A grid operator wants a driverless ground robot that patrols the asphalt roads of its outdoor substations and watches for fire, hot spots and escaping gas on both sides of the road. Staff now walk these rounds, at night and in rain too. The operator runs the robots itself and pays for every repair, so its own fitters must be able to change what wears or fails with hand tools.

The robot turns round between equipment bays, passes narrow gates and charges at docks that already stand on the sites. It carries the operator's standard scanner: 103 mm across, 73 mm high, on a foot with one 1/4-20 screw and two 4 mm pins 88.9 mm apart. The scanner needs a free view all round.

One person must be able to isolate the robot and exchange its battery at the roadside, and to push it away if it dies there. It must stop for people and for edges in its path.

| Item | Target or limit |
|---|---|
| Volume | 100 a year |
| Length, width, height | at most 1,100 x 700 x 1,200 mm |
| Mass | at most 90 kg |
| Speed | 1.5 m/s |
| Running time | 5 h at a mean 150 W, 48 V supply |
| Ramps, wet asphalt | 12 degrees, up and down |
| Steps at trench covers | 20 mm, taken rolling |
| Turning room | a circle of 2.0 m |
| Scanner's eye | at least 0.9 m above the road |
| Sensors carried | 5 kg |
| Dock | two contacts, 66 mm apart, 186 mm above the road |
| Battery | one person lifts at most 12 kg |
| Protection | IP54 |
| Price | at most 45,000 euros |

# The design

**What the road asks of the wheels**

1. **Load cases at 90 kg.** On 12 degrees the slope pulls with 90 x 9.81 x sin 12° = 184 N. Rolling resistance at 2% adds 17 N. On wheels of 100 mm radius that is 201 x 0.1 / 2 = 10 N m for each of two driven wheels. For bumps I take three times the static wheel load.

2. **Two driven rear wheels, two omni wheels in front.** The robot turns about the point between its rear wheels. The front wheels sweep furthest, √(794² + 275²) + 26 = 866 mm to their rollers' rim, so it needs a circle of 1.73 m. Car steering at a mean of 35 degrees, on the same 720 mm wheelbase and at the permitted width, needs about 3.2 m. Four driven wheels would grip better, but they scrub in every turn and add two motors to the price. Swivel castors of 200 mm with 50 mm of trail sweep circles of 300 mm, so two within the permitted width leave only 100 mm between them for the dock's contacts and the nose sensors.

3. **Direct-drive hub motors.** Each gives 13 N m rated and 26 N m peak, against the 10 N m needed. At 143 rpm the wheel runs at 1.5 m/s. Inboard gearmotors would need a jointed shaft to each sprung wheel. A spring-applied brake of 16 N m in each drum holds against the slope's 9.2 N m. The tyre is kept by a ring with eight screws, so a fitter changes it with the motor shut.

4. **A fixed hollow axle.** It is 303 stainless, 17 mm thick, clamped on two flats and carrying the leads inside. At three times the rear wheel's 250 N, 50 mm outside the clamp, the bored flats see about 95 MPa; 303 yields at 190 MPa or more. Fatigue at the flats' sharp shoulder is still to be worked out, and may call for a radius there. Bearings 6003 and 6002 carry the wheel.

5. **Parallel links at all four corners.** Two 67 mm links swing 12 degrees each way, which gives 14 mm up and 14 mm down. One wheel on a 20 mm step twists the four contacts by only 5 mm each. At 10 N/mm that shifts 50 N of a front wheel's 190 N, so every wheel stays loaded. A single link would lean the wheel 12 degrees and run the 66 mm tyre on its edge. All corners share one bracket, link and upright, which saves set-ups and spares.

**A battery that leaves sideways**

6. **Pack and drawer.** Five hours at 150 W take 750 Wh; the 48 V, 20 Ah pack holds 960 Wh and weighs 10.5 kg. It lies low between the axles. A pack lifted out from above would mean taking the hood off. The drawer travels 450 mm, which brings the pack's inner side 19 mm beyond the deck's edge, so it lifts straight up by two sunk handles after four screws.

7. **Isolation by drawing the drawer.** The pack carries its own blind-mate plug. Two square-key latches need no power and pull the drawer onto its gasket.

**Eyes at a metre, weight at the bottom**

8. **A closed tower, not a mast.** The scanner's window is centred 1,023 mm above the road. A bare mast would reach as high, but computer, radio switch and detectors would each need a weatherproof housing. A visible and thermal camera looks out on each side and a flame detector looks ahead. The tower's fan draws its air in through a cylinder on the front, past the gas detector. Five kilograms on the scanner's seat, at 3 g sideways, bring 13 N m to the collar, or about 80 N on each of two of its M4 screws.

9. **Steel below, aluminium above.** The chassis is mild steel, mostly 1.5 and 3 mm sheet, which is cheap and welds easily. Deck and tower are 5052 sheet, mostly 2 mm, about 8.5 kg together by estimate. In steel of the same thickness they would weigh about 25 kg and break the mass limit.

10. **Folded sheet and sintered nylon, no moulds.** If moulds for a tower shell cost 50,000 euros, they add 500 euros to each robot of the first year. Folded panels need none. Pods, cowls and lamp housings have shapes that sheet can't give, so they are sintered.

11. **One hood.** Deck and tower lift off together after sixteen screws from below. Two pins guide them, and one blind-mate plug joins them to the chassis, so no cable has to be unplugged by hand.

**Stopping, and moving a dead robot**

12. **Four area sensors**, two at each end, watch the wheels' tracks for objects and drops. A safety relay selects their fields by speed. The stop button sits on the tower's back, 0.83 m above the road, within reach from behind and from both sides. On the deck it would be at 0.37 m, and ISO 13850 asks for at least 0.6 m. It takes off the drive's torque and closes the brakes.

13. **Brake release.** A key arms it, and a hold-to-run button on the tower frees both brakes from a buffer battery. Letting go closes them.

**Cables**

- Power runs from the drawer connector to fuses behind the rear panel, then over a contactor to the dual drive.
- Each 7 mm motor cable loops from a plug on the rear box into its axle, so a wheel comes off alone.
- Nine cables rise into the tower through one membrane seal, and the stop button's two through a smaller one.

**Making**

- *Chassis, drawer:* laser-cut and folded steel, sawn tube and bar; welded and coated.
- *Deck, tower:* laser-cut and folded 5052, with bends of one sheet thickness inside and 0.2 mm gaps for the seams; welded and painted.
- *Brackets, links, uprights:* milled 6061, anodised.
- *Drums, covers, carriers, front hubs and their caps, spring collars:* turned 6061. The drum's tyre, magnet, bearing and seal seats are cut in one chucking.
- *Axles:* turned 303, with milled flats.
- *Scanner collar, inlet cylinder:* turned 6061, the cylinder on a turned acetal foot.
- *Contacts:* nickel-plated copper plates in a milled acetal block.
- *Handle:* bent stainless rod.
- *Springs:* coiled from 4 mm spring wire.
- *Power, control and lamp boards:* FR4, made to our own layout.
- *Hatch, rack, tray, rear panel, tyre rings, axle clamps, cylinder lid, lenses, bezels, gaskets:* cut by laser, the rack also folded.
- *Bought:* motor parts, brakes, bearings, omni wheels, tyres, dampers, slides, latches, battery, drive, converters, relays, computer, sensors, lamps, fan and fasteners.

**Assembly**

1. Weld and coat chassis, deck and tower.
2. Build the wheels on the bench.
3. Fit brackets, links, dampers and uprights.
4. Fit drawer, charging contacts, area sensors and rear panel.
5. Fit the electronics tray.
6. Equip deck and tower, join them and lower the hood.
7. Fit the hatch, with fan and filter.
8. Clamp the wheels on last, because they cover four hood screws.

In service the hatch opens the way to computer and radio, and four screws free the rear panel in front of the fuses.

**Check against the brief**

| Target | Verdict |
|---|---|
| Size | met: 966 x 620 x 1,060 mm |
| Mass | to be weighed: the design figure is 70 kg, a tally of the pieces nearer 80, and the two safety scanners named below come on top |
| Speed | met by the motor's rated speed: 1.5 m/s |
| Running time | 750 of 960 Wh; the mean draw is to be tested |
| Ramp, up | met: 10 of 13 N m, and a friction of 0.228 / 0.65 = 0.35 where wet asphalt gives about 0.5 |
| Ramp, down | missed nose first, where the limit is 10 degrees; it backs down steeper ramps |
| Steps | to be tested; from rest, wet rear tyres won't climb 20 mm |
| Turning | met: 1.73 m |
| Scanner's eye | met: 1,023 mm, and nothing else reaches up to its window; the collar has its 1/4-20 screw and two 4 mm pins 88.9 mm apart |
| Sensors | the collar's screws carry 80 N each, against about 3,900 N at yield; the crown's stiffness is to be tested |
| Dock | met at ride height: 66 and 186 mm |
| Battery | met: 10.5 kg; drawing the drawer isolates its 48 V, while the brake release's 24 V buffer stays live |
| IP54 | to be tested |
| Fire, hot spots and gas on both sides | to be tested at night and in rain: a thermal camera faces each side, but gas is sampled only where the robot is, and the operator must name the gases to detect |
| Stopping for people and edges | missed at the flanks; to be tested ahead and astern; no certified safety level |
| Pushing a dead robot | to be tested: about 90 N at 0.2 m/s on the level, by estimate |
| Repairs with hand tools | missed for tyres and wheel bearings, which need a press; a whole wheel comes off after four clamp screws and, at the rear, one plug. Each site needs a screw puller, turned by spanner, to draw tyres and bearings off and on, and the stator out of its magnets to reach a rear wheel's inner bearing, once the motor cable's plug is unwired; the forces are to be tested |
| Price | not costed, which must be done before release and with the safety scanners; two driven wheels, shared corners, a steel chassis and no moulds serve it |
| Volume | 100 a year suits these processes |

The descent is missed because only the rear wheels drive and brake. It stays open: the operator must say whether backing down will do; if not, the front hubs need brakes. Nose down on 12 degrees the rear wheels carry about 47% of the weight and need a friction of 0.208 / 0.47 = 0.44. Wet asphalt gives about 0.5, which leaves little for braking. A cross fall lowers the permitted slopes further. Backing down, the rear wheels carry about 65% and need only 0.208 / 0.65 = 0.32, so each route must turn the robot round before a descent of over 10 degrees, or of less where the road also falls sideways.

There are other weak spots. The area sensors aren't safety-certified, because certified ones don't fit above the charging contacts. The flanks have neither area sensor nor bumper. Two safety scanners certified to PL d for outdoor use, at opposite corners, must watch for people all round; their place has to be worked out, and they add to the price. The model below doesn't have these scanners yet, and mustn't be released without them. The tower also shades the satellite antenna; if reception proves too weak on site, the antenna must move up to the crown, below the scanner's window.

design.py (build123d, millimetres) builds the pieces and their assembly, and ends with product, the parts list, where each made piece names the folder of its shop programs. Its other words: bodies: what moves as one, the first standing still; joins: how the copies of a body hold; joints: a tree, each at 0 in the pose drawn; stops: copies that meet at the end of a range; loops: pins that close a linkage; rolls: how it runs on the floor; springs: their two ends; cables: drawn only; order: each copy with the way it comes from, and how far; show: about six seconds of the product at work; along: threaded on before the wire is fixed; yearly: how many are made in a year; spec: the ratings, loads, sizes and flows of such a product; drives: what moves each axis; tools: tool points with their payload. Part 1 of 5:

FILE: design.py
"""Substation patrol robot: two hub motors, two omni wheels on sprung links, a battery drawer, a folded deck and a sensor tower.

x runs to the rear, y to the robot's right, z up. Chassis, deck and tower sheets share the robot's origin, on the road between the axles.
"""
import math
from collections import defaultdict

from build123d import *


SIDES = (-1, 1)
CLEAR = {3: 3.4, 4: 4.5, 5: 5.5, 8: 9}  # clearance holes, ISO 273 medium
SINK = {4: 8, 5: 10}  # counterbores for cap screws
PITCH = {3: 0.5, 4: 0.7, 5: 0.8, 6: 1, 8: 1.25}
CLINCH = {3: (4.2, 6.3, 1.5), 4: (5.4, 7.9, 2), 5: (6.4, 8.7, 2)}  # self-clinching nuts: hole, body, height
STANDOFF_D, STANDOFF_H = {3: 4.2, 5: 7.1}, 10  # self-clinching standoffs, pressed into holes of their own size
DOWEL_HOLE = 3.98  # reamed, a press fit for 4 m6
FLOAT_HOLE = 8  # under the flanged M5 screws that join two weldments: 1.5 of play each way
BARREL_FLATS, BARREL_PLAY = {19: 17, 20: 18, 22: 20}, 0.2  # two flats key each latch, switch, socket and gauge in its panel
NOTCHED_HOLE = (22.3, 3.2, 24.1)  # IEC 60947-5-1 for the stop button: diameter, its notch's width, and the size over the notch
SEAM = 0.2  # root gap of a welded seam
EDGE_BREAK = 0.3  # on cut edges that a hand meets
GASKET_T, SPACER = 3, (6.4, 12, 2)  # closed-cell foam, squeezed by a third, down to its spacers
SPACER_HOLE = SPACER[1] - 0.4  # the foam grips them
CORD, CORD_GROOVE = 3, (4, 2.35)  # soft O-rings in face grooves, squeezed 22%
SEALS = {"front pod": 118, "foot": 105, "collar": 90, "detector": 84, "seat": 74, "camera": 48, "lamp": 14, "contact": 14}  # their bores


def grid(dx, dy):
    """The corners of a rectangle about the origin."""
    return [(i * dx / 2, j * dy / 2) for i in SIDES for j in SIDES]


def ring(radius, count, start=0):
    """Points spaced evenly on a circle."""
    return [(radius * math.cos(math.radians(start + 360 * k / count)), radius * math.sin(math.radians(start + 360 * k / count))) for k in range(count)]


# ---- Running gear
WHEEL_R, WHEELBASE = 100, 720
REAR_Y, FRONT_Y = 272, 275  # the wheels' middle planes
AXLE_X = WHEELBASE / 2

# ---- Chassis
BELLY, BASE_TOP, BASE_T = 157, 263, 1.5
BASE_UNDER = BASE_TOP - BASE_T
BOX_END, BOX_Y, BOX_T = 445, 115, 3
BAY_X, BAY_Y, BAY_T = 220, 262, 1.5
MOUTH_Y, MOUTH_T, MOUTH_ZS = -254, 4, (165, 253.5)  # a frame round the bay's mouth, on which the drawer's gasket shuts
TUBE, TUBE_WALL, TUBE_R = 25, 2, 3  # frame tube
RAIL_Y, RAIL_TOP = BOX_Y - TUBE / 2, BASE_TOP + TUBE
CROSS_X = 255
SILL = (600, 3, 20)  # flat bar on edge over the bay's mouth, where the drawer leaves no room for a hood screw
DRAIN_D, DRAINS = 12, {"Bay": (80, 185), "Front box": (-400, 0), "Rear box": (422, 0)}  # a breather drain in each floor
DRAIN_L, DRAIN_BORE, DRAIN_PORT, DRAIN_NUT_H = 8, 6, 3, 4  # cross holes and a castellated nut let the water in at floor level
BOX_WINDOW, BOX_WINDOW_X = (150, 160), 357  # in the base plate
BAY_WINDOW, BAY_WINDOW_Y = (220, 90), 190
MOTOR_PLUG_AT, MOTOR_PLUG, MOTOR_CABLE_D = (295, 205), (26, 26), 7  # on the rear box's sides, so that a wheel comes off alone
CONTACT_Z, CONTACT_BLOCK = 186, (160, 44, 28)
CONTACT, CONTACT_Y, CONTACT_SUNK = (52, 30, 6), 33, 4  # the charging plates
CONTACT_SCREWS, BLOCK_SCREW_Y = (-18, 18), 71
PILLAR, PILLAR_HOLE, LUG = (7, 40, 5), 20, (8, 0.8, 16)  # a plate's terminal: across flats, length, stud; its ring lug: across, thick, long
TRACK_SENSOR_AT, TRACK_SENSOR = (60, 232), (80, 37, 25)  # under the nose, one for each wheel track; its case lies behind the wall
SENSOR_EYE, SENSOR_EYE_R, SENSOR_PLAY = (52, 22, 4), 3, 0.5  # its raised window, and the play round it in the wall
SENSOR_SCREWS, SENSOR_TAP_DEPTH = [(side * 34, 0) for side in SIDES], 10
PANEL_Z, PANEL, PANEL_T, PANEL_WINDOW = 208, (210, 84), 3, (166, 68)
PANEL_SCREWS, PANEL_ROW = grid(190, 64), -19
PANEL_BUTTONS, PANEL_SOCKETS = [(x, PANEL_ROW) for x in (66, -66, 0)], [(x, PANEL_ROW) for x in (34, -34)]
PANEL_SENSORS = [(side * 41, 14) for side in SIDES]  # they watch the tracks astern
BUTTON_D, BUTTON_DEPTH, SOCKET_D, SOCKET_DEPTH = 19, 30, 20, 16

# ---- Suspension: two equal links to an upright, so the wheel stays vertical
PIVOT_Y, PIVOT_ZS, LINK_L, SWING = 140, (120, 162), 67, 12
KNUCKLE_Y = PIVOT_Y + LINK_L
BLOCK_W = 40  # across the bracket's rib and the upright
BRACKET_W, BRACKET_T, BRACKET_ZS, RIB_Y = 76, 10, (108, 252), 150
BRACKET_BOLT_Z, BRACKET_BOLTS = 212, grid(60, 60)
LINK_H, LINK_LEG, LINK_GAP, LINK_THROAT, LINK_FILLET = 20, 13.5, 42.2, 22, 5.5  # the throats clear the upright while the bump stop gives
LINK_RELIEF = (30, 4)  # in both faces of the web, for the axle's end and the motor cable at full bump: width, depth
PIVOT_PIN_L = 70  # one shoulder screw through both legs
BUSH, BUSH_FLANGE = (10, 12, 12), (18, 1)  # bore, outside, length
UPRIGHT_YS, UPRIGHT_FOOT = (192, 222), 93.3
DAMPER_TOP, DAMPER_FOOT = (PIVOT_Y, 240), (KNUCKLE_Y, 184)
DAMPER_L = math.dist(DAMPER_TOP, DAMPER_FOOT)
EYE_BORE, EYE_R, EYE_W, EYE_SLOT, EAR = 8, 7.5, 12, 12.2, 9
EYE_CORNERS = 18  # the collar's thread, 18.9 across its crests, passes over the upper eye
DAMPER_D, DAMPER_SEAT = 20, 17
SPRING_OD, SPRING_WIRE, SPRING_COILS, SPRING_FITTED, SPRING_FREE = 30, 4, 6, 50, 60  # 25 N/mm, or 10 N/mm and 159 N at the wheel
COLLAR_T = 6
CLAMP_T, CLAMP_SCREWS = 8, grid(28, 18)  # 3 kN a screw holds the flats against nearly four times the peak torque
AXLE_D, AXLE_FLATS, AXLE_GRIP, JOURNAL_D = 17, 14, 35, 15
AXLE_GROOVE = AXLE_D + 0.1


def damper_stroke(angle):
    """How much longer the damper is with the links swung up by this angle."""
    a = math.radians(angle)
    return math.dist(DAMPER_TOP, (PIVOT_Y + LINK_L * math.cos(a), DAMPER_FOOT[1] + LINK_L * math.sin(a))) - DAMPER_L


# ---- Hub motor, along its axis from the wheel's middle plane outward
TYRE_W, RIM_R, LIP_R, BEAD = 66, 79, 82, 29
TYRE_BORE, TYRE_NIP, TYRE_RING_T = 155, 0.5, 3  # the tyre is stretched onto the drum, and nipped between the cover and a ring
DRUM_BORE, DRUM_FLOOR, DRUM_BACK, SKIRT_RS = 135, -46, -49, (64, 68)  # the drum's skirt holds the brake
STACK_ZS, STATOR_OD, STATOR_ID, MAGNET_ID, END_TURNS = (-17, 23), 123, 88, 124, 3.5  # 14 kPa in the air gap gives 13 N m
B6003, B6002, SEAL = (17, 35, 10), (15, 32, 9), (17, 30, 7)  # ISO 15 bearings and a DIN 3760 seal: bore, outside, width
INNER_BEARING_AT, OUTER_BEARING_AT = -41, 15
WEB_AT, WEB_T, CARRIER_HUB = -21.5, 4, (28, 11)  # the hub's diameter, and where it ends
KEY, KEY_DEPTHS, KEY_AT = (28, 5, 5), (3, 2.3), -5.5  # DIN 6885 A; 33 MPa on its flank at the rated torque, and the bonded hub alone holds 140 N m
AXLE_BORE, LEAD_SLOT, LEAD_SLOT_AT = 8, (10, 7.5), -27
STATOR_LEAD, STATOR_LEAD_D = (0, 23), 8  # its hole in the carrier's web
SEAT_TIGHT, SLIP, END_FLOAT = 0.02, 0.01, 0.2  # N7 seats, as the outer rings turn; g6 journals; no bearing is pinched along the axle
CIRCLIPS = {17: 16.2, 15: 14.3}  # DIN 471 grooves, 1.1 wide
BRAKE_D, BRAKE_BORE, BRAKE_L, BRAKE_SCREWS = 123, 62, 23.5, ring(36.5, 4, 45)
DISC_AT, DISC_T, BRAKE_HUB = -42.6, 4, 50  # the brake's disc, and the hexagon in the drum that turns it
ENCODER_RING, READER_SCREWS = (36, 44, 2.5), [(-6, -20), (6, -20)]
COVER_SCREWS, COVER_PLUGS = ring(72.5, 8, 22.5), [(0, 0), (30, 0)]
COVER_GROOVE, COVER_MARKS = (44, 60), (33, 5, 36, (72, 144, 216, 288))  # marks: radius, width, span, places
O_RING, O_RING_AT = (132, 2), 26.5

# ---- Omni wheel
ROLLERS, ROLLER_AXIS, ROLLER_ENDS = 9, 74, (-52.5, 10)
SPIDER_R, SPIDER_W, SPIDER_SCREWS = 43, 28, ring(35, 6)
HUB_D, HUB_ENDS, HUB_FLANGE, HUB_BEARINGS = 44, (-22, 27), (94, 6), (-22, 14)
CAP_D, CAP_H = 42, 8

# ---- Drawer
SLIDE_L, SLIDE_H, SLIDE_DEEP, SLIDE_T, SLIDE_Z, SLIDE_Y = 450, 45, 13.1, 1.2, 205, -255  # 45 mm ball slides, in the middle of their side room of 12.7 +0.8
CABINET_HOLES, DRAWER_HOLES = (37, 197, 325, 421), (35, 195, 387)
DRAWER_X, DRAWER_BACK, DRAWER_ZS, DRAWER_T = BAY_X - BAY_T - SLIDE_DEEP, 150, (166.5, 249), 1.5
DRAWER_LIP, DRAWER_WINDOW = (396, 15), (300, 200)  # a return along its front wall, and an opening under the pack
FRONT_W, FRONT_ZS, FRONT_T = 456, (158, 260.5), 2
FRONT_STUDS = [(x, y) for x in (-188, 0, 188) for y in (-28, 22)]  # on the front's back, about the handle's middle
WELD_STUD, WELD_STUD_HOLE = (5, 10, 6.5, 1), 7  # ISO 13918 PT: thread, length, flange and its height
DRAWER_GASKET_T = 6  # soft closed-cell foam, squeezed to 4 by 150 N
HANDLE_L, HANDLE_D, HANDLE_OUT, HANDLE_R, HANDLE_Z = 150, 10, 32, 15, 212
BATTERY, BATTERY_Y, BATTERY_SCREWS, BATTERY_FOOT = (380, 280, 76), 5, grid(340, 240), 12  # midway between the wheels, it stands on four standoffs, and is screwed down from above
GRIP_X, GRIP_WELL, GRIP_BAR = 125, (70, 110, 36), (16, 10)  # its two sunk handles
PLUG_Z, PLUG_SCREW_X, PLUG_NOTCH = 200, 30, (84, 183)  # the pack's own plug, and the drawer's notch for it: width, sill
SOCKET_Y, SOCKET_SCREW_X = DRAWER_BACK + 23, 22
LOCK_AT, LOCK_DEPTH, LOCK_TURN = (188, 234), 16, 90  # a quarter-turn latch at each end of the bay's right wall
CAM, CAM_DRIVE, CAM_AT = (27, 14, 4), 7, 16.5  # reach, width and thickness; its square; how far behind the wall's face
STRIKER_T, STRIKER_YS, STRIKER_ZS, STRIKER_WEDGE = 3, (70, 256), (229, 252), (4, 9)

# ---- Deck
SKIN = 2
DECK_TOP, RIM_TOP, RIM_FOOT = 368, 292, BASE_TOP - 1  # the rim hangs over the base plate, and sheds the rain outside it
DECK_XS, DECK_Y = (-294, 370), 148  # the flat top
SHOULDER_X, SHOULDER_Y = 370, 286
NOSE, TAIL = (-485, 123), (476, 168)
RIM_GAP, FLANGE_IN, SCREW_IN = 1.5, 24, 14  # round the base plate; how far the flange and its screws lie inside the rim's face
SIDE_SCREW_XS, END_SCREW_IN = (245, 355), 24  # beside the bay and at the shoulders; from the corners of nose and tail
DECK_GASKET_T, DECK_SPACER = 6, (*SPACER[:2], 4)  # soft closed-cell foam, 20 kPa at a third
GUIDE_PINS, GUIDE_PIN = [(NOSE[0] + SCREW_IN, 0), (TAIL[0] - SCREW_IN, 0)], (6, 22)  # they find the hood before its plug meets its socket
RIM_MID = 278
STRIP_LS, STRIP, STRIP_SCREW_X, STRIP_BUSH = (170, 140), (18, 6), 50, (7, 4)  # corner lamps, front and rear
RANGER_Y, RANGER_Z, RANGER_D, RANGER_DEPTH = 55, 279, 12, 20
GAUGE_AT, BARREL_D = 27, 22  # up the rear slope
STOP_SEAL = (1.5, 1.2)  # a rubber washer, free and squeezed
STRIP_WELL, GAUGE_WELL, STRIP_BOSS_D = (128, 15), (50, 32), 6  # in their backs, for foam that their rims let down by a third
LOOM_AT, LOOM_HOLE = (-22, 0), 40
LOOM_DS = {"service": 5, "bus": 4, "right panel": 3, "gas": 4, "flame": 4, "fan": 3, "left panel": 3, "computer": 5, "release": 3}  # the cables that rise into the tower
LOOM = dict(zip(LOOM_DS, [*ring(11, len(LOOM_DS) - 1, 22.5), (0, 0)]))
STOP_LOOM_AT, STOP_LOOM_HOLE = (92, -92), 24  # the stop button's two cables rise beside the rack
STOP_LOOM_DS, STOP_LOOM = {"stop": 5, "stop loop": 3}, {"stop": (4, 0), "stop loop": (-4, 0)}

# ---- Tower, as seen from the side: (x, z)
TOWER_Y, CROWN_Y, TOE_Y = 138, 111, 101
PLINTH_TOP, TOE_TOP, CREASE, CROWN = 425, 385, 747, 935
SKIRT, FLOOR_Z = DECK_TOP + 0.5, DECK_TOP + SPACER[2]  # the walls hang over the gasket, clear of the deck's paint
FRONT_LINE = [(-290, SKIRT), (-290, TOE_TOP), (-247, PLINTH_TOP), (-42, PLINTH_TOP), (-152, CREASE), (-53, CROWN)]
BACK_LINE = [(366, SKIRT), (366, TOE_TOP), (319, PLINTH_TOP), (239, PLINTH_TOP), (134, CREASE), (155, CROWN)]
FLOOR_T, FLOOR_W = 3, 26  # a ring inside the walls
TOWER_SCREWS = [(x, j * (TOWER_Y - SKIN - FLOOR_W / 2)) for x in (-210, 40, 290) for j in SIDES]  # from below, beside the deck's creases
LIDAR_X, LIDAR_D, LIDAR_BANDS = 48, 103, (13, 46, 14)  # base, window, cap
LIDAR_PINS, LIDAR_SCREW_D = [(-44.45, 0), (44.45, 0)], 6.35  # the scanner's standard foot: 1/4-20 and two dowels
LIDAR_LEAD = [(17, 0)]  # where its lead passes the crown
LIDAR_ELBOW, LIDAR_CABLE_D, LIDAR_ENTRY_Z = (72, 10), 6, 29  # the lead leaves an elbow at its rear (reach, width), and curves into the collar
NECK_D, NECK_H, NECK_FLANGE, NECK_BLEND = 99, 52, (130, 8), (3.5, 12)
NECK_SCREWS, NECK_GRIP = ring(58, 4, 45), 4  # sunk in the flange
CAN_X, CAN_D, CAN_WALL, CAN_H, LID_T = -173, 134, 4, 101, 3
FOOT_H, FOOT_SPIGOT, FOOT_BORE = 16, 14, 80
STANDPIPE_D, FOOT_TOP, FILTER_LEDGE, FILTER_T = 106, 46, (72, 3), 10
INLET_Z, INLET_R, INLET_W, INLET_SPAN = 8, 59.5, 12, 90  # three arcs under the can's edge, 2700 mm2
FOOT_SCREWS, DETECTOR_SCREWS, DETECTOR = ring(46.5, 3, 0), [(0, -46.5), (0, 46.5)], (60, 30)
CAN_SCREWS, CAN_SCREW_Z = (60, 180, 300), 7
POD_AT, POD_AF, POD_TOP_AF, POD_SHOULDER, POD_H, POD_EYE = 100, 142, 100, 34, 56, 84
POD_SCREWS, POD_WINDOW, FLAME_SCREWS = [ring(68, 8, 22.5)[k] for k in (0, 3, 4, 7)], 112, ring(50, 2, 90)
EAR_POD_AT, EAR_POD_D, EAR_POD_TOP, EAR_POD_H, EAR_POD_SCREWS = (24, 101), 108, 88, 28, ring(46, 3, 90)
CAMERA, CAMERA_NECK, CAMERA_SCREWS = (84, 58, 18), 32, [(-20, 0), (20, 0)]
LAMP_AT, LAMP_LEAN, LAMP, LAMP_R, LAMP_WALL = (41, 589), 17, (86, 192, 18), 14, 8
LAMP_SCREWS, LENS_T, BEZEL_T = grid(72, 178), 3, 2  # a thinner bezel would bend in the tumbler
LED_BOARD, LED_BOARD_SCREWS, LED_BOARD_Z, LED_GRID, LED_PITCH = (66, 170), grid(24, 158), 10.5, (3, 9), (22, 17)
COWL, COWL_TOP, COWL_WALL = (100, 114, 24), 66, 2.5
COWL_SCREWS, COWL_GRIP, AUDIO_SCREWS = grid(70, 90), 6, grid(50, 50)
FRONT_COWL_AT, BACK_COWL_AT, VENT_D = 228, 84, 56
STOP_AT = (-82, 84)  # beside the microphone's cowl, 0.83 m above the road; ISO 13850 asks for 0.6 at least
HATCH_AT, HATCH, HATCH_R, HATCH_T, HATCH_WINDOW = 172, (224, 306), 10, 3, (180, 262)
HATCH_SCREWS = [(i * x, y) for i in SIDES for x, y in ((101, -140), (101, 10), (91, 140))]  # upside down, none of them meets its nut
FAN, FAN_SCREWS = (60, 25), grid(50, 50)  # mats, screen and slots take about 80 Pa at 10 m3/h
SCREEN_BORE, SCREEN_H, SCREEN_T, SCREEN_SLOTS, MAT_T = 57, 10, 0.5, (0.8, 1.2), 8  # the outlet's filter; its slots' width and pitch
PUCK_X, PUCK_STUD = 280, 12
RELEASE_AT = (-80, 710)  # the brakes' hold-to-run button in the right wall, worked standing beside the robot
BOARD_T = 1.6

# ---- Rack in the tower, and tray under the deck
RACK_XS, RACK_Y, RACK_TOP, RACK_FOOT = (10, 70), 82, 700, 24
RACK_SCREWS = [(x, j * (RACK_Y + 14)) for x in (22, 54) for j in SIDES]
COMPUTER, COMPUTER_Z = (120, 150, 46), 500  # it is unscrewed and drawn out through the hatch
SWITCH, SWITCH_Z = (120, 80, 30), 640  # so is this
TRAY_XS, TRAY_YS, TRAY_T = (-140, 216), (-200, 118), 3
TRAY_Z = RAIL_TOP + 1
TRAY_SCREW_XS, RIVET_NUT_D = (-128, 204), 7
HOOD_PLUG_AT, HOOD_PLUG, HOOD_PINS = (40, -30), (50, 44, 36), grid(24, 16)  # it meets its socket on the tray as the hood is lowered
UNITS = {  # middle, case
    "Servo drive": ((70, -148), (150, 97, 31)),
    "Brake resistor": ((-70, -160), (66, 48, 24)),
    "Converter 24 V": ((-70, -66), (74, 64, 30)),
    "Converter 12 V": ((-70, 72), (74, 64, 30)),
    "Contactor": ((125, 62), (44, 44, 48)),
    "Precharge relay": ((40, 62), (44, 44, 24)),
    "Safety relay": ((150, -30), (100, 70, 34)),
    "Hood socket": (HOOD_PLUG_AT, (*HOOD_PLUG[:2], 34)),
}
UNIT_EAR = 12
BUFFER_X, BUFFER = 286, (70, 88, 40)  # in the rear box: eight 18650 cells and their board
POWER_BOARD_X, POWER_BOARD = 372, (130, 76)  # in the rear box, with its fuses behind the rear panel
CONTROL_BOARD_X, CONTROL_BOARD = -190, (130, 72)  # it hangs under the deck, and lifts off with the lamps and sensors that it serves
BOARD_INSET = 5
POWER_PLUGS = {"battery": (10, 28), "drive": (54, 0), "dock": (-56, 14), "charger": (32, -29), "button": (10, -29), "24 V": (-44, -29), "12 V": (-24, -29)}
DRIVE_FUSE_AT, FUSE_PEG_D = (36, 16), 2.4  # the ATO holder and its peg
POLE_PITCH = {"battery": (7.2, 0), "drive": (0, 7.2), "dock": (0, 5)}  # XT60 and XT30: from the minus pole to the plus
CONTROL_PLUGS = {
    "supply": (-46, -30), "left panel": (-32, -30), "flame": (-17, -30), "fan": (-3, -30), "computer": (10, -30), "drive": (25, -30), "safety": (42, -30),
    "right panel": (-32, 30), "gas": (-17, 30), "battery": (12, 30), "gauge": (36, 30),
    **{f"{end} {side} {part}": (-i * 59, j * y) for i, end in zip(SIDES, ("front", "rear")) for j, side in zip(SIDES, ("left", "right")) for part, y in (("lamp", 19.5), ("ranger", 7))},
}


def unit_screws(size):
    return [(i * (size[0] + UNIT_EAR) / 2, 0) for i in SIDES]


def board_screws(size):
    return grid(size[0] - 2 * BOARD_INSET, size[1] - 2 * BOARD_INSET)


# ---- Seats: places whose z points out of the face that something is fixed to

FLOOR, FLIP = Pos(0, 0, 0), Rot(180, 0, 0)


def seat(origin, out=(0, 0, 1), x=None):
    x = x or ((1, 0, 0) if abs(Vector(out).X) < 1e-9 else Vector(0, 0, 1).cross(Vector(out)))
    return Plane(origin, x_dir=x, z_dir=out).location


def on_slope(low, high, along, facing):
    """A seat on the middle line of a slope that faces to the front (-1) or the rear (1); its y runs up the slope."""
    up = Vector(high[0] - low[0], 0, high[1] - low[1]).normalized()
    return seat(Vector(low[0], 0, low[1]) + up * along, Vector(up.Z, 0, -up.X) * facing)


def spots(place, points, z=0):
    return [place * Pos(x, y, z) for x, y in points]


def behind(place, points, depth):
    """The same spots on the far side of a wall, facing away from it."""
    return [spot * FLIP for spot in spots(place, points, -depth)]


def corner_seat(end, side):
    a, b = Vector(math.copysign(SHOULDER_X, end[0]), side * SHOULDER_Y, RIM_MID), Vector(end[0], side * end[1], RIM_MID)
    return seat((a + b) / 2, (b - a).cross(Vector(0, 0, -side * math.copysign(1, end[0]))).normalized())


def ear_pod_seat(side):
    up = Vector(0, side * (CROWN_Y - TOWER_Y), CROWN - CREASE).normalized()
    return seat(Vector(EAR_POD_AT[0], side * TOWER_Y, CREASE) + up * EAR_POD_AT[1], (0, side * up.Z, -side * up.Y), (-side, 0, 0))


def wall_seat(x, side, z):
    """On a wall across y at x, with its own y upward."""
    return seat((x, 0, z), (side, 0, 0))


def radial(radius, angles, z):
    return [Rot(0, 0, angle) * wall_seat(radius, 1, z) for angle in angles]


ORIGIN = [(0, 0)]
STRIP_SEATS = [[corner_seat(end, side) for side in SIDES] for end in (NOSE, TAIL)]
STRIP_SCREWS = [(-STRIP_SCREW_X, 0), (STRIP_SCREW_X, 0)]
DECK_SCREWS = [*[at for x in SIDE_SCREW_XS for at in grid(2 * x, 2 * (SHOULDER_Y - SCREW_IN))],
               *[(x - i * SCREW_IN, j * (y - END_SCREW_IN)) for i, (x, y) in zip(SIDES, (NOSE, TAIL)) for j in SIDES],
               *[tuple((place * Pos(0, 0, -SCREW_IN)).position)[:2] for places in STRIP_SEATS for place in places]]
RANGER_SEATS = [seat((end[0], j * RANGER_Y, RANGER_Z), (i, 0, 0)) for i, end in zip(SIDES, (NOSE, TAIL)) for j in SIDES]
GAUGE_SEAT = on_slope((TAIL[0], RIM_TOP), (DECK_XS[1], DECK_TOP), GAUGE_AT, 1)
STOP_SEAT = on_slope(*BACK_LINE[4:], STOP_AT[1], 1) * Pos(STOP_AT[0], 0)
STOP_FACE = STOP_SEAT * Pos(0, 0, STOP_SEAL[1])
CAN_SEAT, PUCK_SEAT, NECK_SEAT = Pos(CAN_X, 0, PLINTH_TOP), Pos(PUCK_X, 0, PLINTH_TOP), Pos(LIDAR_X, 0, CROWN)
FRONT_COWL_SEAT, POD_SEAT = on_slope(*FRONT_LINE[3:5], FRONT_COWL_AT, -1), on_slope(*FRONT_LINE[4:], POD_AT, -1)
HATCH_SEAT, BACK_COWL_SEAT = on_slope(*BACK_LINE[3:5], HATCH_AT, 1), on_slope(*BACK_LINE[4:], BACK_COWL_AT, 1)
LAMP_SEATS = {side: seat((LAMP_AT[0], side * TOWER_Y, LAMP_AT[1]), (0, side, 0), (-side, 0, 0)) * Rot(0, 0, -side * LAMP_LEAN) for side in SIDES}
LAMP_LEAD = (0, -LED_BOARD[1] / 2 + 22)
RELEASE_SEAT = seat((RELEASE_AT[0], TOWER_Y, RELEASE_AT[1]), (0, 1, 0))
CONTACT_SEAT, PANEL_SEAT = wall_seat(-BOX_END, -1, CONTACT_Z), wall_seat(BOX_END, 1, PANEL_Z)
MOTOR_PLUG_SEATS = [seat((MOTOR_PLUG_AT[0], side * BOX_Y, MOTOR_PLUG_AT[1]), (0, side, 0)) for side in SIDES]
TRACK_SENSOR_SEATS = [wall_seat(-BOX_END, -1, TRACK_SENSOR_AT[1]) * Pos(-side * TRACK_SENSOR_AT[0], 0) for side in SIDES]
DRAIN_SEATS = {piece: Pos(*at, BELLY) * FLIP for piece, at in DRAINS.items()}
CONTACT_AXES = [(side * CONTACT_Y, 0) for side in SIDES]
BLOCK_SCREWS = [(-BLOCK_SCREW_Y, 0), (BLOCK_SCREW_Y, 0)]
COMPUTER_SEAT, SWITCH_SEAT = (wall_seat(RACK_XS[1], 1, z) for z in (COMPUTER_Z, SWITCH_Z))
HOOD_PLUG_SEAT, BUFFER_SEAT = Pos(*HOOD_PLUG_AT, DECK_TOP - SKIN) * FLIP, Pos(BUFFER_X, 0, BELLY + BOX_T) * Rot(0, 0, 90)
POWER_BOARD_SEAT, CONTROL_BOARD_SEAT = Pos(POWER_BOARD_X, 0, BELLY) * Rot(0, 0, 90), Pos(CONTROL_BOARD_X, 0, DECK_TOP) * Rot(0, 180, 0)  # at the standoffs' heads
PLUG_SEAT = seat((0, BATTERY_Y + BATTERY[1] / 2, PLUG_Z), (0, 1, 0), (-1, 0, 0))
PLUG_SCREWS = [(-PLUG_SCREW_X, 0), (PLUG_SCREW_X, 0)]
SOCKET_SEAT, SOCKET_SCREWS = Pos(0, SOCKET_Y, BELLY + BAY_T), [(-SOCKET_SCREW_X, 0), (SOCKET_SCREW_X, 0)]
LOCK_SEATS = {end: seat((end * LOCK_AT[0], BAY_Y, LOCK_AT[1]), (0, 1, 0), (-end, 0, 0)) for end in SIDES}
HANDLE_SEAT, HANDLE_SCREWS = seat((0, -BAY_Y, HANDLE_Z), (0, -1, 0)), [(-HANDLE_L / 2, 0), (HANDLE_L / 2, 0)]
BATTERY_SEAT = Pos(0, BATTERY_Y, DRAWER_ZS[0] + DRAWER_T)

CASES = {**{name: size for name, (_, size) in UNITS.items()}, "Buffer battery": BUFFER, "Hood plug": HOOD_PLUG, "Computer": COMPUTER, "Radio switch": SWITCH}
PLUG_H = 4
PORTS = {  # the plugs on each case: on its lid at (x, y), or on a side at (along, height)
    "Servo drive": {"plus": ("lid", 43, 38), "minus": ("lid", 57, 38), "bus": ("+y", -44, 18), "enable": ("+y", 53, 16), "speed": ("+y", 66, 16), "resistor": ("-x", -28, 16), "left motor": ("+x", -30, 16), "right motor": ("+x", 30, 16)},
    "Brake resistor": {"drive": ("+x", -16, 16)},
    "Converter 24 V": {"in": ("+x", -18, 24), "out": ("+x", -18, 12)},
    "Converter 12 V": {"in": ("+x", 24, 20), "out": ("-y", 20, 16)},
    "Contactor": {"in": ("+x", 14, 42), "out": ("-y", -12, 42), "bypass": ("-x", 14, 16), "coil": ("-x", -14, 16), "mirror": ("-y", 10, 16)},
    "Precharge relay": {"bypass": ("+x", 14, 16), "coil": ("+x", -14, 16), "enable": ("-y", 12, 16)},
    "Safety relay": {"supply": ("-y", -41, 12), "enable": ("-y", -27, 16), "speed": ("-y", -14, 16), "control": ("-x", -14, 26), "stop": ("-x", 14, 26),
                     "precharge": ("+y", -40, 16), "mirror": ("+y", -15, 16), "front left track": ("+y", 22, 10), "front right track": ("+y", 36, 10),
                     "reset": ("+x", -26, 28), "release": ("+x", -14, 28), "buffer": ("+x", -26, 10), "rear left track": ("+x", 12, 26), "rear right track": ("+x", 26, 26)},
    "Buffer battery": {"charge": ("lid", -22, -14), "out": ("lid", 0, -14)},
    "Hood socket": {"supply": ("+y", -14, 16), "battery": ("-x", 14, 26), "drive": ("-y", -14, 18), "service": ("-y", 14, 26), "safety": ("+x", -14, 26), "stop": ("+x", 14, 26),
                    "key": ("+y", 14, 26), "brakes": ("+y", 0, 26)},
    "Hood plug": {"supply": ("-x", 14, 26), "drive": ("-x", 14, 14), "battery": ("-x", -14, 14), "safety": ("-x", -14, 26), "computer": ("-y", 0, 24), "service": ("-y", 14, 24), "stop": ("+x", -14, 26),
                  "stop loop": ("+x", 14, 26), "release": ("-y", -14, 30)},
    "Computer": {"supply": ("-y", -30, 22), "bus": ("-y", -14, 22), "switch": ("-x", 60, 15), "network": ("+x", 60, 15), "speaker": ("-x", 40, 26), "microphone": ("+x", 40, 26)},
    "Radio switch": {"supply": ("-x", -30, 15), "network": ("+x", -30, 15), "antenna": ("-x", 30, 15), "service": ("+x", 30, 15), "lidar": ("+y", 0, 15), "left camera": ("+y", -36, 15), "right camera": ("+y", 36, 15)},
}


def port_seat(unit, port):
    (length, width, height), (face, u, v) = CASES[unit], PORTS[unit][port]
    if face == "lid":
        return Pos(u, v, height)
    way = int(face[0] + "1")
    return seat((way * length / 2, u, v), (way, 0, 0)) if face[1] == "x" else seat((u, way * width / 2, v), (0, way, 0))


def slide_holes(x, side, distances):
    return [seat((side * x, SLIDE_Y + d, SLIDE_Z), (side, 0, 0)) for d in distances]


def bracket_bolts(end, side):
    return spots(seat((end * AXLE_X, side * BOX_Y, BRACKET_BOLT_Z), (0, side, 0)), BRACKET_BOLTS)


# ---- Features

UP = (Align.CENTER, Align.CENTER, Align.MIN)
DOWN = (Align.CENTER, Align.CENTER, Align.MAX)


def section(points, plane=Plane.XZ):
    """A closed outline; on XZ it is the (radius, height) half section of a round piece."""
    with BuildSketch(plane) as sketch:
        Polygon(*points, align=None)
    return sketch.sketch


def rounded(size, radius, z=0):
    with BuildSketch(Plane.XY.offset(z)) as sketch:
        RectangleRounded(size[0], size[1], radius)
    return sketch.sketch


def hexagon(across, z=0):
    with BuildSketch(Plane.XY.offset(z)) as sketch:
        RegularPolygon(across / 2, 6, major_radius=False)
    return sketch.sketch


def pierce(d, places, depth=4):
    """Round holes, to a depth on both sides of each place."""
    with Locations(*places):
        Cylinder(d / 2, 2 * depth, mode=Mode.SUBTRACT)


def window(size, radius, place, depth=4):
    extrude(place * rounded(size, radius), depth, both=True, mode=Mode.SUBTRACT)


def barrel_section(d, play=0):
    with BuildSketch() as sketch:
        Circle((d + play) / 2)
        if d in BARREL_FLATS:
            Rectangle(2 * d, BARREL_FLATS[d] + play, mode=Mode.INTERSECT)
    return sketch.sketch


def keyed_holes(d, places, depth=4):
    """Cut-outs for a threaded barrel with two flats."""
    for place in places:
        extrude(place * barrel_section(d, BARREL_PLAY), depth, both=True, mode=Mode.SUBTRACT)


def sensor_holes(places):
    """Cut-outs for a track sensor's window and its two screws."""
    for place in places:
        window([size + 2 * SENSOR_PLAY for size in SENSOR_EYE[:2]], SENSOR_EYE_R + SENSOR_PLAY, place)
        pierce(CLEAR[4], spots(place, SENSOR_SCREWS))


def notched_section(play=0):
    d, width, over = NOTCHED_HOLE
    with BuildSketch() as sketch:
        Circle((d - play) / 2)
        Rectangle(width - play, over - (d + play) / 2, align=(Align.CENTER, Align.MAX))
    return sketch.sketch


def blind(d, places, depth, core=None, point=140):
    """Drilled holes down from each place; with a core diameter they are tapped to the depth and drilled 3 mm further."""
    r, end = (core or d) / 2, depth + 3 * bool(core)
    steps = [(d / 2, -depth), (r, -depth)] if core else []
    hole = Solid.revolve(section([(0, 0), (d / 2, 0), *steps, (r, -end), (0, -end - r / math.tan(math.radians(point / 2)))]).face(), 360, Axis.Z)
    with Locations(*places):
        add(hole, mode=Mode.SUBTRACT)


def tapped(d, places, depth, point=140):
    blind(d, places, depth, d - PITCH[d], point)


def seal_radii(seal):
    return [(SEALS[seal] + CORD + side * CORD_GROOVE[0]) / 2 for side in SIDES]


def seal_groove(seal, place):
    (inner, outer), depth = seal_radii(seal), CORD_GROOVE[1]
    groove = Solid.revolve(section([(inner, 0), (outer, 0), (outer, -depth), (inner, -depth)]).face(), 360, Axis.Z)
    add(place * groove, mode=Mode.SUBTRACT)


def fold(t, *facets, beside=()):
    """Sheet of thickness t behind flat facets, bent to an inside radius of t.

    The first facet's corners run anticlockwise as seen from outside. Each further facet is bent from the first
    earlier one that shares an edge with it; any other shared edge is a seam, left open for its weld, as are the
    edges shared with the facets of a piece `beside` it.
    """
    facets, beside = ([[Vector(p) for p in f] for f in group] for group in (facets, beside))
    edges = lambda f: list(zip(f, f[1:] + f[:1]))
    way = lambda f, i: (f[(i + 1) % len(f)] - f[i]).normalized()
    normal = lambda f: sum((a.cross(b) for a, b in edges(f)), Vector()).normalized()

    def shared(f, g):
        for i, (a, b) in enumerate(edges(f)):
            for j, ends in enumerate(edges(g)):
                low, high = sorted((p - a).dot(way(f, i)) for p in ends)
                if all((p - a).cross(way(f, i)).length < 1e-5 for p in ends) and min(high, (b - a).length) - max(low, 0) > 1:
                    return i, j

    setback, bends = [[0] * len(f) for f in facets], []
    for k, child in enumerate(facets):
        for other in (f for f in beside if shared(child, f)):
            setback[k][shared(child, other)[0]] = t * math.tan(math.acos(abs(normal(child).dot(normal(other)))) / 2) + SEAM / 8
        for count, m in enumerate([m for m in range(k) if shared(facets[m], child)]):
            i, j = shared(facets[m], child)
            if way(facets[m], i).dot(way(child, j)) > 0:
                child.reverse()
                i, j = shared(facets[m], child)
            turn = math.atan2(normal(facets[m]).cross(normal(child)).dot(way(facets[m], i)), normal(facets[m]).dot(normal(child)))
            if count:
                setback[m][i] = setback[k][j] = t * math.tan(turn / 2) + SEAM / 2
            else:
                setback[m][i] = setback[k][j] = (2 * t if turn > 0 else t) * math.tan(abs(turn) / 2)
                bends.append((m, i, k, j, turn))
    flats = [[p + (way(f, i) * s[i - 1] - way(f, i - 1) * s[i]) / way(f, i - 1).cross(way(f, i)).dot(normal(f)) for i, p in enumerate(f)] for f, s in zip(facets, setback)]
    solids = [Solid.extrude(Face(Wire.make_polygon(f)), normal(f) * -t) for f in flats]
    for m, i, k, j, turn in bends:
        (a, b), u, n = edges(flats[m])[i], way(flats[m], i), normal(flats[m])
        low, high = sorted((p - a).dot(u) for p in edges(flats[k])[j])
        a, b = a + u * max(low, 0), a + u * min(high, (b - a).length)
        axis = Axis(a - n * 2 * t, u) if turn > 0 else Axis(a + n * t, -u)
        solids.append(Solid.revolve(Face(Wire.make_polygon([a, b, b - n * t, a - n * t])), math.degrees(abs(turn)), axis))
    return solids[0].fuse(*solids[1:]).clean()


# ---- Chassis weldment


def deck_outline():
    half = [NOSE, (-SHOULDER_X, SHOULDER_Y), (SHOULDER_X, SHOULDER_Y), TAIL]
    return [(x, -y) for x, y in half] + half[::-1]


def deck_plan(inset, z):
    with BuildSketch(Plane.XY.offset(z)) as plan:
        Polygon(*deck_outline(), align=None)
        offset(amount=-inset, kind=Kind.INTERSECTION)
    return plan.sketch


def make_base_plate():
    with BuildPart() as plate:
        extrude(deck_plan(SKIN + RIM_GAP, BASE_UNDER), BASE_T)
        top = Pos(0, 0, BASE_TOP)
        for end in SIDES:
            window(BOX_WINDOW, 12, top * Pos(end * BOX_WINDOW_X, 0))
        window(BAY_WINDOW, 12, top * Pos(0, BAY_WINDOW_Y))
        pierce(FLOAT_HOLE, spots(top, DECK_SCREWS))
        pierce(GUIDE_PIN[0] + 0.2, spots(top, GUIDE_PINS))
    return plate.part


def trough(t, near, far, half, place):
    """Floor, two side walls and an end wall that reach up to the base plate; open at `near`."""
    point = lambda u, v, z: (place * Pos(u, v, z)).position
    floor = [point(near, half, BELLY), point(far, half, BELLY), point(far, -half, BELLY), point(near, -half, BELLY)]
    walls = [[a, b, Vector(b.X, b.Y, BASE_UNDER), Vector(a.X, a.Y, BASE_UNDER)] for a, b in zip(floor, floor[1:])]
    return fold(t, floor, *walls)


def make_bay():
    with BuildPart() as bay:
        add(trough(BAY_T, MOUTH_Y, BAY_Y, BAY_X, Rot(0, 0, 90)))
        pierce(CLEAR[4], [hole for side in SIDES for hole in slide_holes(BAY_X, side, CABINET_HOLES)] + spots(SOCKET_SEAT, SOCKET_SCREWS))
        keyed_holes(BARREL_D, LOCK_SEATS.values())
        pierce(DRAIN_D + 0.2, [DRAIN_SEATS["Bay"]])
    return bay.part


def mouth_ring(zs, y, t):
    """As wide as the drawer's front, round the opening that the drawer and its slides pass; its inner face lies at y."""
    face = lambda heights: seat((0, y, sum(heights) / 2), (0, -1, 0))
    with BuildPart() as band:
        extrude(face(zs) * rounded((FRONT_W, zs[1] - zs[0]), 2), t)
        window((2 * (BAY_X - BAY_T + SEAM), MOUTH_ZS[1] - MOUTH_ZS[0]), 1, face(MOUTH_ZS), t)
    return band.part


def make_mouth_frame():
    return mouth_ring((BELLY, BASE_UNDER), MOUTH_Y, MOUTH_T)


def make_front_box():
    with BuildPart() as box:
        add(trough(BOX_T, BAY_X, BOX_END, BOX_Y, Rot(0, 0, 180)))
        pierce(CLEAR[8], bracket_bolts(-1, -1) + bracket_bolts(-1, 1))
        pierce(CLINCH[5][0], spots(CONTACT_SEAT, BLOCK_SCREWS))
        pierce(PILLAR_HOLE, spots(CONTACT_SEAT, CONTACT_AXES))  # wide of the live pillars
        sensor_holes(TRACK_SENSOR_SEATS)
        pierce(DRAIN_D + 0.2, [DRAIN_SEATS["Front box"]])
    return box.part


def make_rear_box():
    with BuildPart() as box:
        add(trough(BOX_T, BAY_X, BOX_END, BOX_Y, FLOOR))
        pierce(CLEAR[8], bracket_bolts(1, -1) + bracket_bolts(1, 1))
        window(PANEL_WINDOW, 6, PANEL_SEAT)
        pierce(CLINCH[4][0], spots(PANEL_SEAT, PANEL_SCREWS) + spots(BUFFER_SEAT, unit_screws(BUFFER)))
        pierce(STANDOFF_D[3], spots(POWER_BOARD_SEAT, board_screws(POWER_BOARD)))
        keyed_holes(SOCKET_D, MOTOR_PLUG_SEATS)
        pierce(DRAIN_D + 0.2, [DRAIN_SEATS["Rear box"]])
    return box.part


def tube_section(plane):
    with BuildSketch(plane) as sketch:
        RectangleRounded(TUBE, TUBE, TUBE_R)
        RectangleRounded(TUBE - 2 * TUBE_WALL, TUBE - 2 * TUBE_WALL, TUBE_R - TUBE_WALL, mode=Mode.SUBTRACT)
    return sketch.sketch


def make_rail():
    with BuildPart() as rail:
        extrude(tube_section(Plane.YZ), BOX_END, both=True)
        pierce(RIVET_NUT_D, [Pos(x, 0, TUBE / 2) for x in TRAY_SCREW_XS])
    return rail.part


def make_cross_tube():
    with BuildPart() as tube:
        extrude(tube_section(Plane.XZ), BOX_Y - TUBE, both=True)
    return tube.part


def make_sill():
    with BuildPart() as sill:
        Box(*SILL)
    return sill.part


CONTACT_SCREWS_SUNK, BLOCK_SCREWS_SUNK, CONTACT_R, CONTACT_LEAD_D = 8.5, 12, 4, 10  # the screws end 1.5 under the contact face
CONTACT_POCKET = (CONTACT[0] + 0.4, CONTACT[1] + 0.4)


def make_contact_block():
    depth = CONTACT_BLOCK[2]
    with BuildPart() as block:
        extrude(rounded(CONTACT_BLOCK, 2 * CONTACT_R), depth)
        for side in SIDES:
            pocket = Pos(side * CONTACT_Y, 0, depth)
            window(CONTACT_POCKET, CONTACT_R, pocket, CONTACT_SUNK)
            pierce(CONTACT_LEAD_D, [pocket], depth)
            seal_groove("contact", pocket * Pos(0, 0, -CONTACT_SUNK))
            pierce(CLEAR[4], spots(pocket, [(x, 0) for x in CONTACT_SCREWS]), depth)
            pierce(SINK[4], [Pos(side * CONTACT_Y + x, 0, 0) for x in CONTACT_SCREWS], CONTACT_SCREWS_SUNK)  # the live screws lie well clear of the chassis
        pierce(CLEAR[5], spots(FLOOR, BLOCK_SCREWS), depth)
        pierce(SINK[5], spots(FLOOR, BLOCK_SCREWS, depth), BLOCK_SCREWS_SUNK)
    return block.part


CONTACT_TAPS = [(x, 0) for x in (*CONTACT_SCREWS, 0)]  # the middle one takes the pillar


def make_contact_plate():
    with BuildPart() as plate:
        extrude(rounded(CONTACT, CONTACT_R), CONTACT[2])
        pierce(4, spots(FLOOR, CONTACT_TAPS), CONTACT[2])
    return plate.part


def make_contact_gasket():
    with BuildPart() as foam:
        extrude(rounded(CONTACT_BLOCK, 2 * CONTACT_R), GASKET_T)
        pierce(SPACER_HOLE, spots(FLOOR, BLOCK_SCREWS + CONTACT_AXES))
    return foam.part


def make_rear_panel():
    with BuildPart() as panel:
        extrude(rounded(PANEL, 6), PANEL_T)
        pierce(CLEAR[4], spots(FLOOR, PANEL_SCREWS))
        keyed_holes(BUTTON_D, spots(FLOOR, PANEL_BUTTONS))
        keyed_holes(SOCKET_D, spots(FLOOR, PANEL_SOCKETS))
        sensor_holes(spots(FLOOR, PANEL_SENSORS))
    return panel.part


def gasket(size, radius, opening, corner, screws):
    with BuildPart() as foam:
        extrude(rounded(size, radius), GASKET_T)
        window(opening, corner, FLOOR)
        pierce(SPACER_HOLE, spots(FLOOR, screws))
    return foam.part


def make_panel_gasket():
    return gasket(PANEL, 6, PANEL_WINDOW, 6, PANEL_SCREWS)


# ---- Suspension; bracket and upright lie as on the right side, with the axle at x = 0


def across(points, x):
    """Seats on the face at x, for pivots given as (y, z)."""
    return [seat((x, y, z), (math.copysign(1, x), 0, 0)) for y, z in points]


BRACKET_FACE, BRACKET_R = BOX_Y + BRACKET_T, 5
RIB_R = RIB_Y - PIVOT_Y  # the rib is rounded about the lower pivot, where the motor cable passes
RIB_ZS = [(PIVOT_ZS[0] - RIB_R, PIVOT_ZS[1] + 12), (DAMPER_TOP[1] - EAR, BRACKET_ZS[1])]


def make_bracket():
    with BuildPart() as bracket:
        with Locations((0, BOX_Y, BRACKET_ZS[0])):
            Box(BRACKET_W, BRACKET_T, BRACKET_ZS[1] - BRACKET_ZS[0], align=(Align.CENTER, Align.MIN, Align.MIN))
        fillet(bracket.edges().filter_by(Axis.Y), BRACKET_R)
        for low, high in RIB_ZS:
            with Locations((0, BRACKET_FACE, low)):
                Box(BLOCK_W, RIB_Y - BRACKET_FACE, high - low, align=(Align.CENTER, Align.MIN, Align.MIN))
        fillet(bracket.edges().filter_by(Axis.X).group_by(Axis.Y)[-1].sort_by(Axis.Z)[0], RIB_R)
        with Locations((0, BRACKET_FACE, DAMPER_TOP[1])):
            Box(EYE_SLOT, 30, 30, align=(Align.CENTER, Align.MIN, Align.CENTER), mode=Mode.SUBTRACT)
        pierce(CLEAR[8], bracket_bolts(0, 1), BRACKET_T)
        pierce(BUSH[0], across([(PIVOT_Y, z) for z in PIVOT_ZS], BLOCK_W / 2), BLOCK_W)
        pierce(EYE_BORE, across([DAMPER_TOP], BLOCK_W / 2), BLOCK_W)
    return bracket.part


def make_link():
    """An H with a bush in each of its four legs; the inner pivot is its x axis."""
    with BuildPart() as link:
        with BuildSketch(Plane.YZ):
            with Locations((LINK_L / 2, 0)):
                SlotCenterToCenter(LINK_L, LINK_H)
            with Locations((0, 0), (LINK_L, 0)):
                Circle(BUSH[1] / 2, mode=Mode.SUBTRACT)
        extrude(amount=LINK_GAP / 2 + LINK_LEG, both=True)
        for y in (0, LINK_L):
            window((LINK_GAP, 2 * LINK_THROAT), LINK_FILLET, Pos(0, y, 0), LINK_H)
        with Locations(*[(0, LINK_L / 2, side * LINK_H / 2) for side in SIDES]):
            Box(LINK_RELIEF[0], LINK_L, 2 * LINK_RELIEF[1], mode=Mode.SUBTRACT)
    return link.part


CLAMP_Y = sum(UPRIGHT_YS) / 2
CLAMP_TAP_DEPTH = 13

def upright_outline(plane=Plane.YZ):
    inner, outer = UPRIGHT_YS
    y, z = DAMPER_FOOT
    with BuildSketch(plane) as outline:
        with BuildLine():
            Polyline((y - EAR, z), (inner, PIVOT_ZS[1] + 8), (inner, UPRIGHT_FOOT), (outer, UPRIGHT_FOOT), (outer, PIVOT_ZS[0] + 12), (y + EAR + 3, PIVOT_ZS[1]), (y + EAR, z))
            ThreePointArc((y + EAR, z), (y, z + EAR), (y - EAR, z))
        make_face()
    return outline.sketch


def make_upright():
    y, z = DAMPER_FOOT
    with BuildPart() as upright:
        extrude(upright_outline(), BLOCK_W / 2, both=True)
        with Locations((0, y, z - EAR)):
            Box(EYE_SLOT, 40, 30, align=UP, mode=Mode.SUBTRACT)
        with Locations((0, CLAMP_Y, WHEEL_R + AXLE_FLATS / 2)):  # 0.3 shallower than the axle's flats, so the clamp squeezes
            Box(AXLE_GROOVE, 40, 20, align=DOWN, mode=Mode.SUBTRACT)
        pierce(BUSH[0], across([(KNUCKLE_Y, level) for level in PIVOT_ZS], BLOCK_W / 2), BLOCK_W)
        pierce(EYE_BORE, across([DAMPER_FOOT], BLOCK_W / 2), BLOCK_W)
        tapped(5, behind(Pos(0, CLAMP_Y, UPRIGHT_FOOT), CLAMP_SCREWS, 0), CLAMP_TAP_DEPTH)
    return upright.part


def make_axle_clamp():
    with BuildPart() as clamp:
        extrude(rounded((BLOCK_W + 2, UPRIGHT_YS[1] - UPRIGHT_YS[0]), 4), CLAMP_T)
        pierce(CLEAR[5], spots(FLOOR, CLAMP_SCREWS), CLAMP_T)
    return clamp.part


def make_spring():
    with BuildPart() as spring:
        Cylinder(SPRING_OD / 2, SPRING_FITTED, align=UP)
        Hole(SPRING_OD / 2 - SPRING_WIRE)
    return spring.part


COLLAR_SET, *COLLAR_HOLES = radial(SPRING_OD / 2, (0, 90, 180, 270), COLLAR_T / 2)
SPANNER_PIN = (3, 3)
COLLAR_PROFILE = [(DAMPER_D / 2, 0), (SPRING_OD / 2 - 0.5, 0), (SPRING_OD / 2, 0.5), (SPRING_OD / 2, COLLAR_T - 0.5), (SPRING_OD / 2 - 0.5, COLLAR_T), (DAMPER_D / 2, COLLAR_T)]


def make_spring_collar():  # M20 x 1, sets the preload; it is started with the spring held down
    with BuildPart() as collar:
        revolve(section(COLLAR_PROFILE), Axis.Z)
        pierce(3, [COLLAR_SET], SPRING_OD / 2 - 2)  # M3, for the set screw that locks it
        blind(SPANNER_PIN[0], COLLAR_HOLES, SPANNER_PIN[1], point=118)  # for a pin spanner, DIN 1810 B
    return collar.part


# ---- Hub motor; z is the axis, outward, and y is up


def circlip_groove(d, z):
    return [((d - SLIP) / 2, z), (CIRCLIPS[d] / 2, z), (CIRCLIPS[d] / 2, z + 1.1), ((d - SLIP) / 2, z + 1.1)]


def mill_flats(shoulder):
    with Locations(*[(0, j * (AXLE_FLATS + 10) / 2, shoulder) for j in SIDES]):
        Box(30, 10, AXLE_GRIP, align=DOWN, mode=Mode.SUBTRACT)


REAR_SHOULDER, FRONT_SHOULDER = UPRIGHT_YS[1] - REAR_Y, UPRIGHT_YS[1] - FRONT_Y
AXLE_R, JOURNAL_R, AXLE_COLLAR_R = (AXLE_D - SLIP) / 2, (JOURNAL_D - SLIP) / 2, 11
JOURNAL_AT, AXLE_TIP = OUTER_BEARING_AT - END_FLOAT, OUTER_BEARING_AT + B6002[2] - 0.5
MOTOR_AXLE_END, AXLE_CLIP = REAR_SHOULDER - AXLE_GRIP, UPRIGHT_YS[1] - UPRIGHT_YS[0] + 1.4  # a circlip behind the upright keeps each axle in
MOTOR_AXLE_PROFILE = [
    (0, MOTOR_AXLE_END), (AXLE_R - 1, MOTOR_AXLE_END), (AXLE_R, MOTOR_AXLE_END + 1), *circlip_groove(AXLE_D, REAR_SHOULDER - AXLE_CLIP),
    (AXLE_R, INNER_BEARING_AT + B6003[2]), (AXLE_COLLAR_R, INNER_BEARING_AT + B6003[2]), (AXLE_COLLAR_R, WEB_AT), (AXLE_R, WEB_AT), *circlip_groove(AXLE_D, CARRIER_HUB[1]),
    (AXLE_R, JOURNAL_AT - 0.3), (AXLE_R - 0.3, JOURNAL_AT), (JOURNAL_R, JOURNAL_AT), (JOURNAL_R, AXLE_TIP - 0.6), (JOURNAL_R - 0.6, AXLE_TIP), (0, AXLE_TIP)]
AXLE_BORE_DEPTH = WEB_AT - 2 - MOTOR_AXLE_END


def lead_slot(lining=0):
    with BuildSketch(Plane((0, 0, LEAD_SLOT_AT), (0, 0, 1), (0, 1, 0))) as sketch:
        SlotOverall(*[size - 2 * lining for size in LEAD_SLOT])
    return sketch.sketch


def make_motor_axle():
    with BuildPart() as axle:
        revolve(section(MOTOR_AXLE_PROFILE), Axis.Z)
        mill_flats(REAR_SHOULDER)
        blind(AXLE_BORE, behind(Pos(0, 0, MOTOR_AXLE_END), ORIGIN, 0), AXLE_BORE_DEPTH)
        extrude(lead_slot(), AXLE_COLLAR_R, mode=Mode.SUBTRACT)
        with BuildSketch(Plane((0, AXLE_D / 2 - KEY_DEPTHS[0], KEY_AT), (0, 0, 1), (0, 1, 0))):
            SlotOverall(KEY[0], KEY[1])
        extrude(amount=KEY[2], mode=Mode.SUBTRACT)
    return axle.part


CARRIER_R, CARRIER_TOP = STATOR_ID / 2 - 0.03, STACK_ZS[1] - 2  # the stack is bonded on
CARRIER_RECESS = (CARRIER_HUB[0] / 2, STATOR_ID / 2 - 2.5)
CARRIER_BORE = AXLE_D + 0.02  # the gap for a retaining compound
CARRIER_PROFILE = [
    (CARRIER_BORE / 2 + 0.5, WEB_AT), (CARRIER_R + 1.5, WEB_AT), (CARRIER_R + 1.5, STACK_ZS[0]), (CARRIER_R, STACK_ZS[0]), (CARRIER_R, CARRIER_TOP - 0.5),
    (CARRIER_R - 0.5, CARRIER_TOP), (CARRIER_BORE / 2, CARRIER_TOP), (CARRIER_BORE / 2, WEB_AT + 0.5)]


def make_stator_carrier():
    with BuildPart() as carrier:
        revolve(section(CARRIER_PROFILE), Axis.Z)
        (hub, rim), floor = CARRIER_RECESS, WEB_AT + WEB_T
        revolve(section([(0, CARRIER_HUB[1]), (hub, CARRIER_HUB[1]), (hub, floor), (rim, floor), (rim, CARRIER_TOP), (0, CARRIER_TOP)]), Axis.Z, mode=Mode.SUBTRACT)
        with Locations((0, 0, WEB_AT)):
            Box(KEY[1], AXLE_D / 2 + KEY_DEPTHS[1], CARRIER_TOP - WEB_AT, align=(Align.CENTER, Align.MIN, Align.MIN), mode=Mode.SUBTRACT)
        pierce(CLEAR[4], spots(FLOOR, BRAKE_SCREWS, WEB_AT), WEB_T)
        pierce(STATOR_LEAD_D, spots(FLOOR, [STATOR_LEAD], WEB_AT), WEB_T)
        pierce(3, spots(FLOOR, READER_SCREWS, WEB_AT), WEB_T)
    return carrier.part


RING_SEAT_R, DRUM_TAP_DEPTH = ENCODER_RING[1] / 2 + 0.05, 11
BOSS_TOP, BOSS_LEAD = INNER_BEARING_AT + B6003[2] + 1, (24, 6)  # a cone centres the brake's disc on the hexagon: its top radius, its height
SEAT_R, DRUM_SEAT_R = (B6002[1] - SEAT_TIGHT) / 2, (B6003[1] - SEAT_TIGHT) / 2
DRUM_PROFILE = [
    (SEAL[1] / 2 + 0.5, DRUM_BACK), (SKIRT_RS[1] - 1, DRUM_BACK), (SKIRT_RS[1], DRUM_BACK + 1), (SKIRT_RS[1], -BEAD), (RIM_R - 2, -BEAD), (RIM_R, 2 - BEAD),
    (RIM_R, BEAD - 1), (RIM_R - 1, BEAD), (DRUM_BORE / 2 + 0.5, BEAD), (DRUM_BORE / 2, BEAD - 1), (DRUM_BORE / 2, STACK_ZS[0]), (SKIRT_RS[0], STACK_ZS[0]), (SKIRT_RS[0], BOSS_TOP),
    (RING_SEAT_R, BOSS_TOP), (RING_SEAT_R, BOSS_TOP - 0.5), (DRUM_SEAT_R + 0.5, BOSS_TOP - 0.5), (DRUM_SEAT_R, BOSS_TOP - 1), (DRUM_SEAT_R, INNER_BEARING_AT),
    (SEAL[1] / 2, INNER_BEARING_AT), (SEAL[1] / 2, DRUM_BACK + 0.5)]
TYRE_RING_SCREWS = behind(FLOOR, COVER_SCREWS, BEAD)


def make_motor_drum():
    top, lead = BOSS_LEAD
    with BuildPart() as drum:
        revolve(section(DRUM_PROFILE), Axis.Z)
        with BuildSketch(Plane.XY.offset(DRUM_FLOOR)):
            Circle(SKIRT_RS[0])
            RegularPolygon(BRAKE_HUB / 2, 6, major_radius=False, mode=Mode.SUBTRACT)
        extrude(amount=BOSS_TOP - DRUM_FLOOR, mode=Mode.SUBTRACT)
        revolve(section([(top, BOSS_TOP), (top + lead, BOSS_TOP - lead), (top + lead, BOSS_TOP)]), Axis.Z, mode=Mode.SUBTRACT)
        tapped(4, spots(FLOOR, COVER_SCREWS, BEAD) + TYRE_RING_SCREWS, DRUM_TAP_DEPTH, 118)
    return drum.part


def make_tyre_ring():
    """With it unscrewed, a worn tyre is pressed off inward, and the motor stays shut."""
    with BuildPart() as keeper:
        Cylinder(LIP_R, TYRE_RING_T, align=UP)
        Hole(SKIRT_RS[1] + 0.3)
        pierce(CLEAR[4], spots(FLOOR, COVER_SCREWS))
    return keeper.part


COVER_FACE, COVER_INSIDE, COVER_BOSS_R, SPIGOT_R = TYRE_W / 2, STACK_ZS[1] + 1, 21, DRUM_BORE / 2 - 0.03
O_GROOVE = (O_RING_AT - 1.35, O_RING_AT + 1.35)
COVER_BOSS_AT, COVER_SEAT_END, SEAT_RELIEF_R = OUTER_BEARING_AT - 1, OUTER_BEARING_AT + B6002[2], 14
COVER_PROFILE = [
    (SEAT_R + 0.5, COVER_BOSS_AT), (COVER_BOSS_R - 0.5, COVER_BOSS_AT), (COVER_BOSS_R, COVER_BOSS_AT + 0.5), (COVER_BOSS_R, COVER_INSIDE),
    (SPIGOT_R - 0.3, COVER_INSIDE), (SPIGOT_R, COVER_INSIDE + 0.3), (SPIGOT_R, O_GROOVE[0]), (O_RING[0] / 2, O_GROOVE[0]), (O_RING[0] / 2, O_GROOVE[1]), (SPIGOT_R, O_GROOVE[1]),
    (SPIGOT_R, BEAD), (LIP_R, BEAD), (LIP_R, COVER_FACE - 1), (LIP_R - 1, COVER_FACE), (4, COVER_FACE), (4, COVER_SEAT_END + 0.5),
    (SEAT_RELIEF_R, COVER_SEAT_END + 0.5), (SEAT_RELIEF_R, COVER_SEAT_END), (SEAT_R, COVER_SEAT_END), (SEAT_R, COVER_BOSS_AT + 0.5)]
COVER_RECESS, WINDING_ROOM, WINDING_RELIEF = 1.5, (38, STATOR_OD / 2), END_TURNS
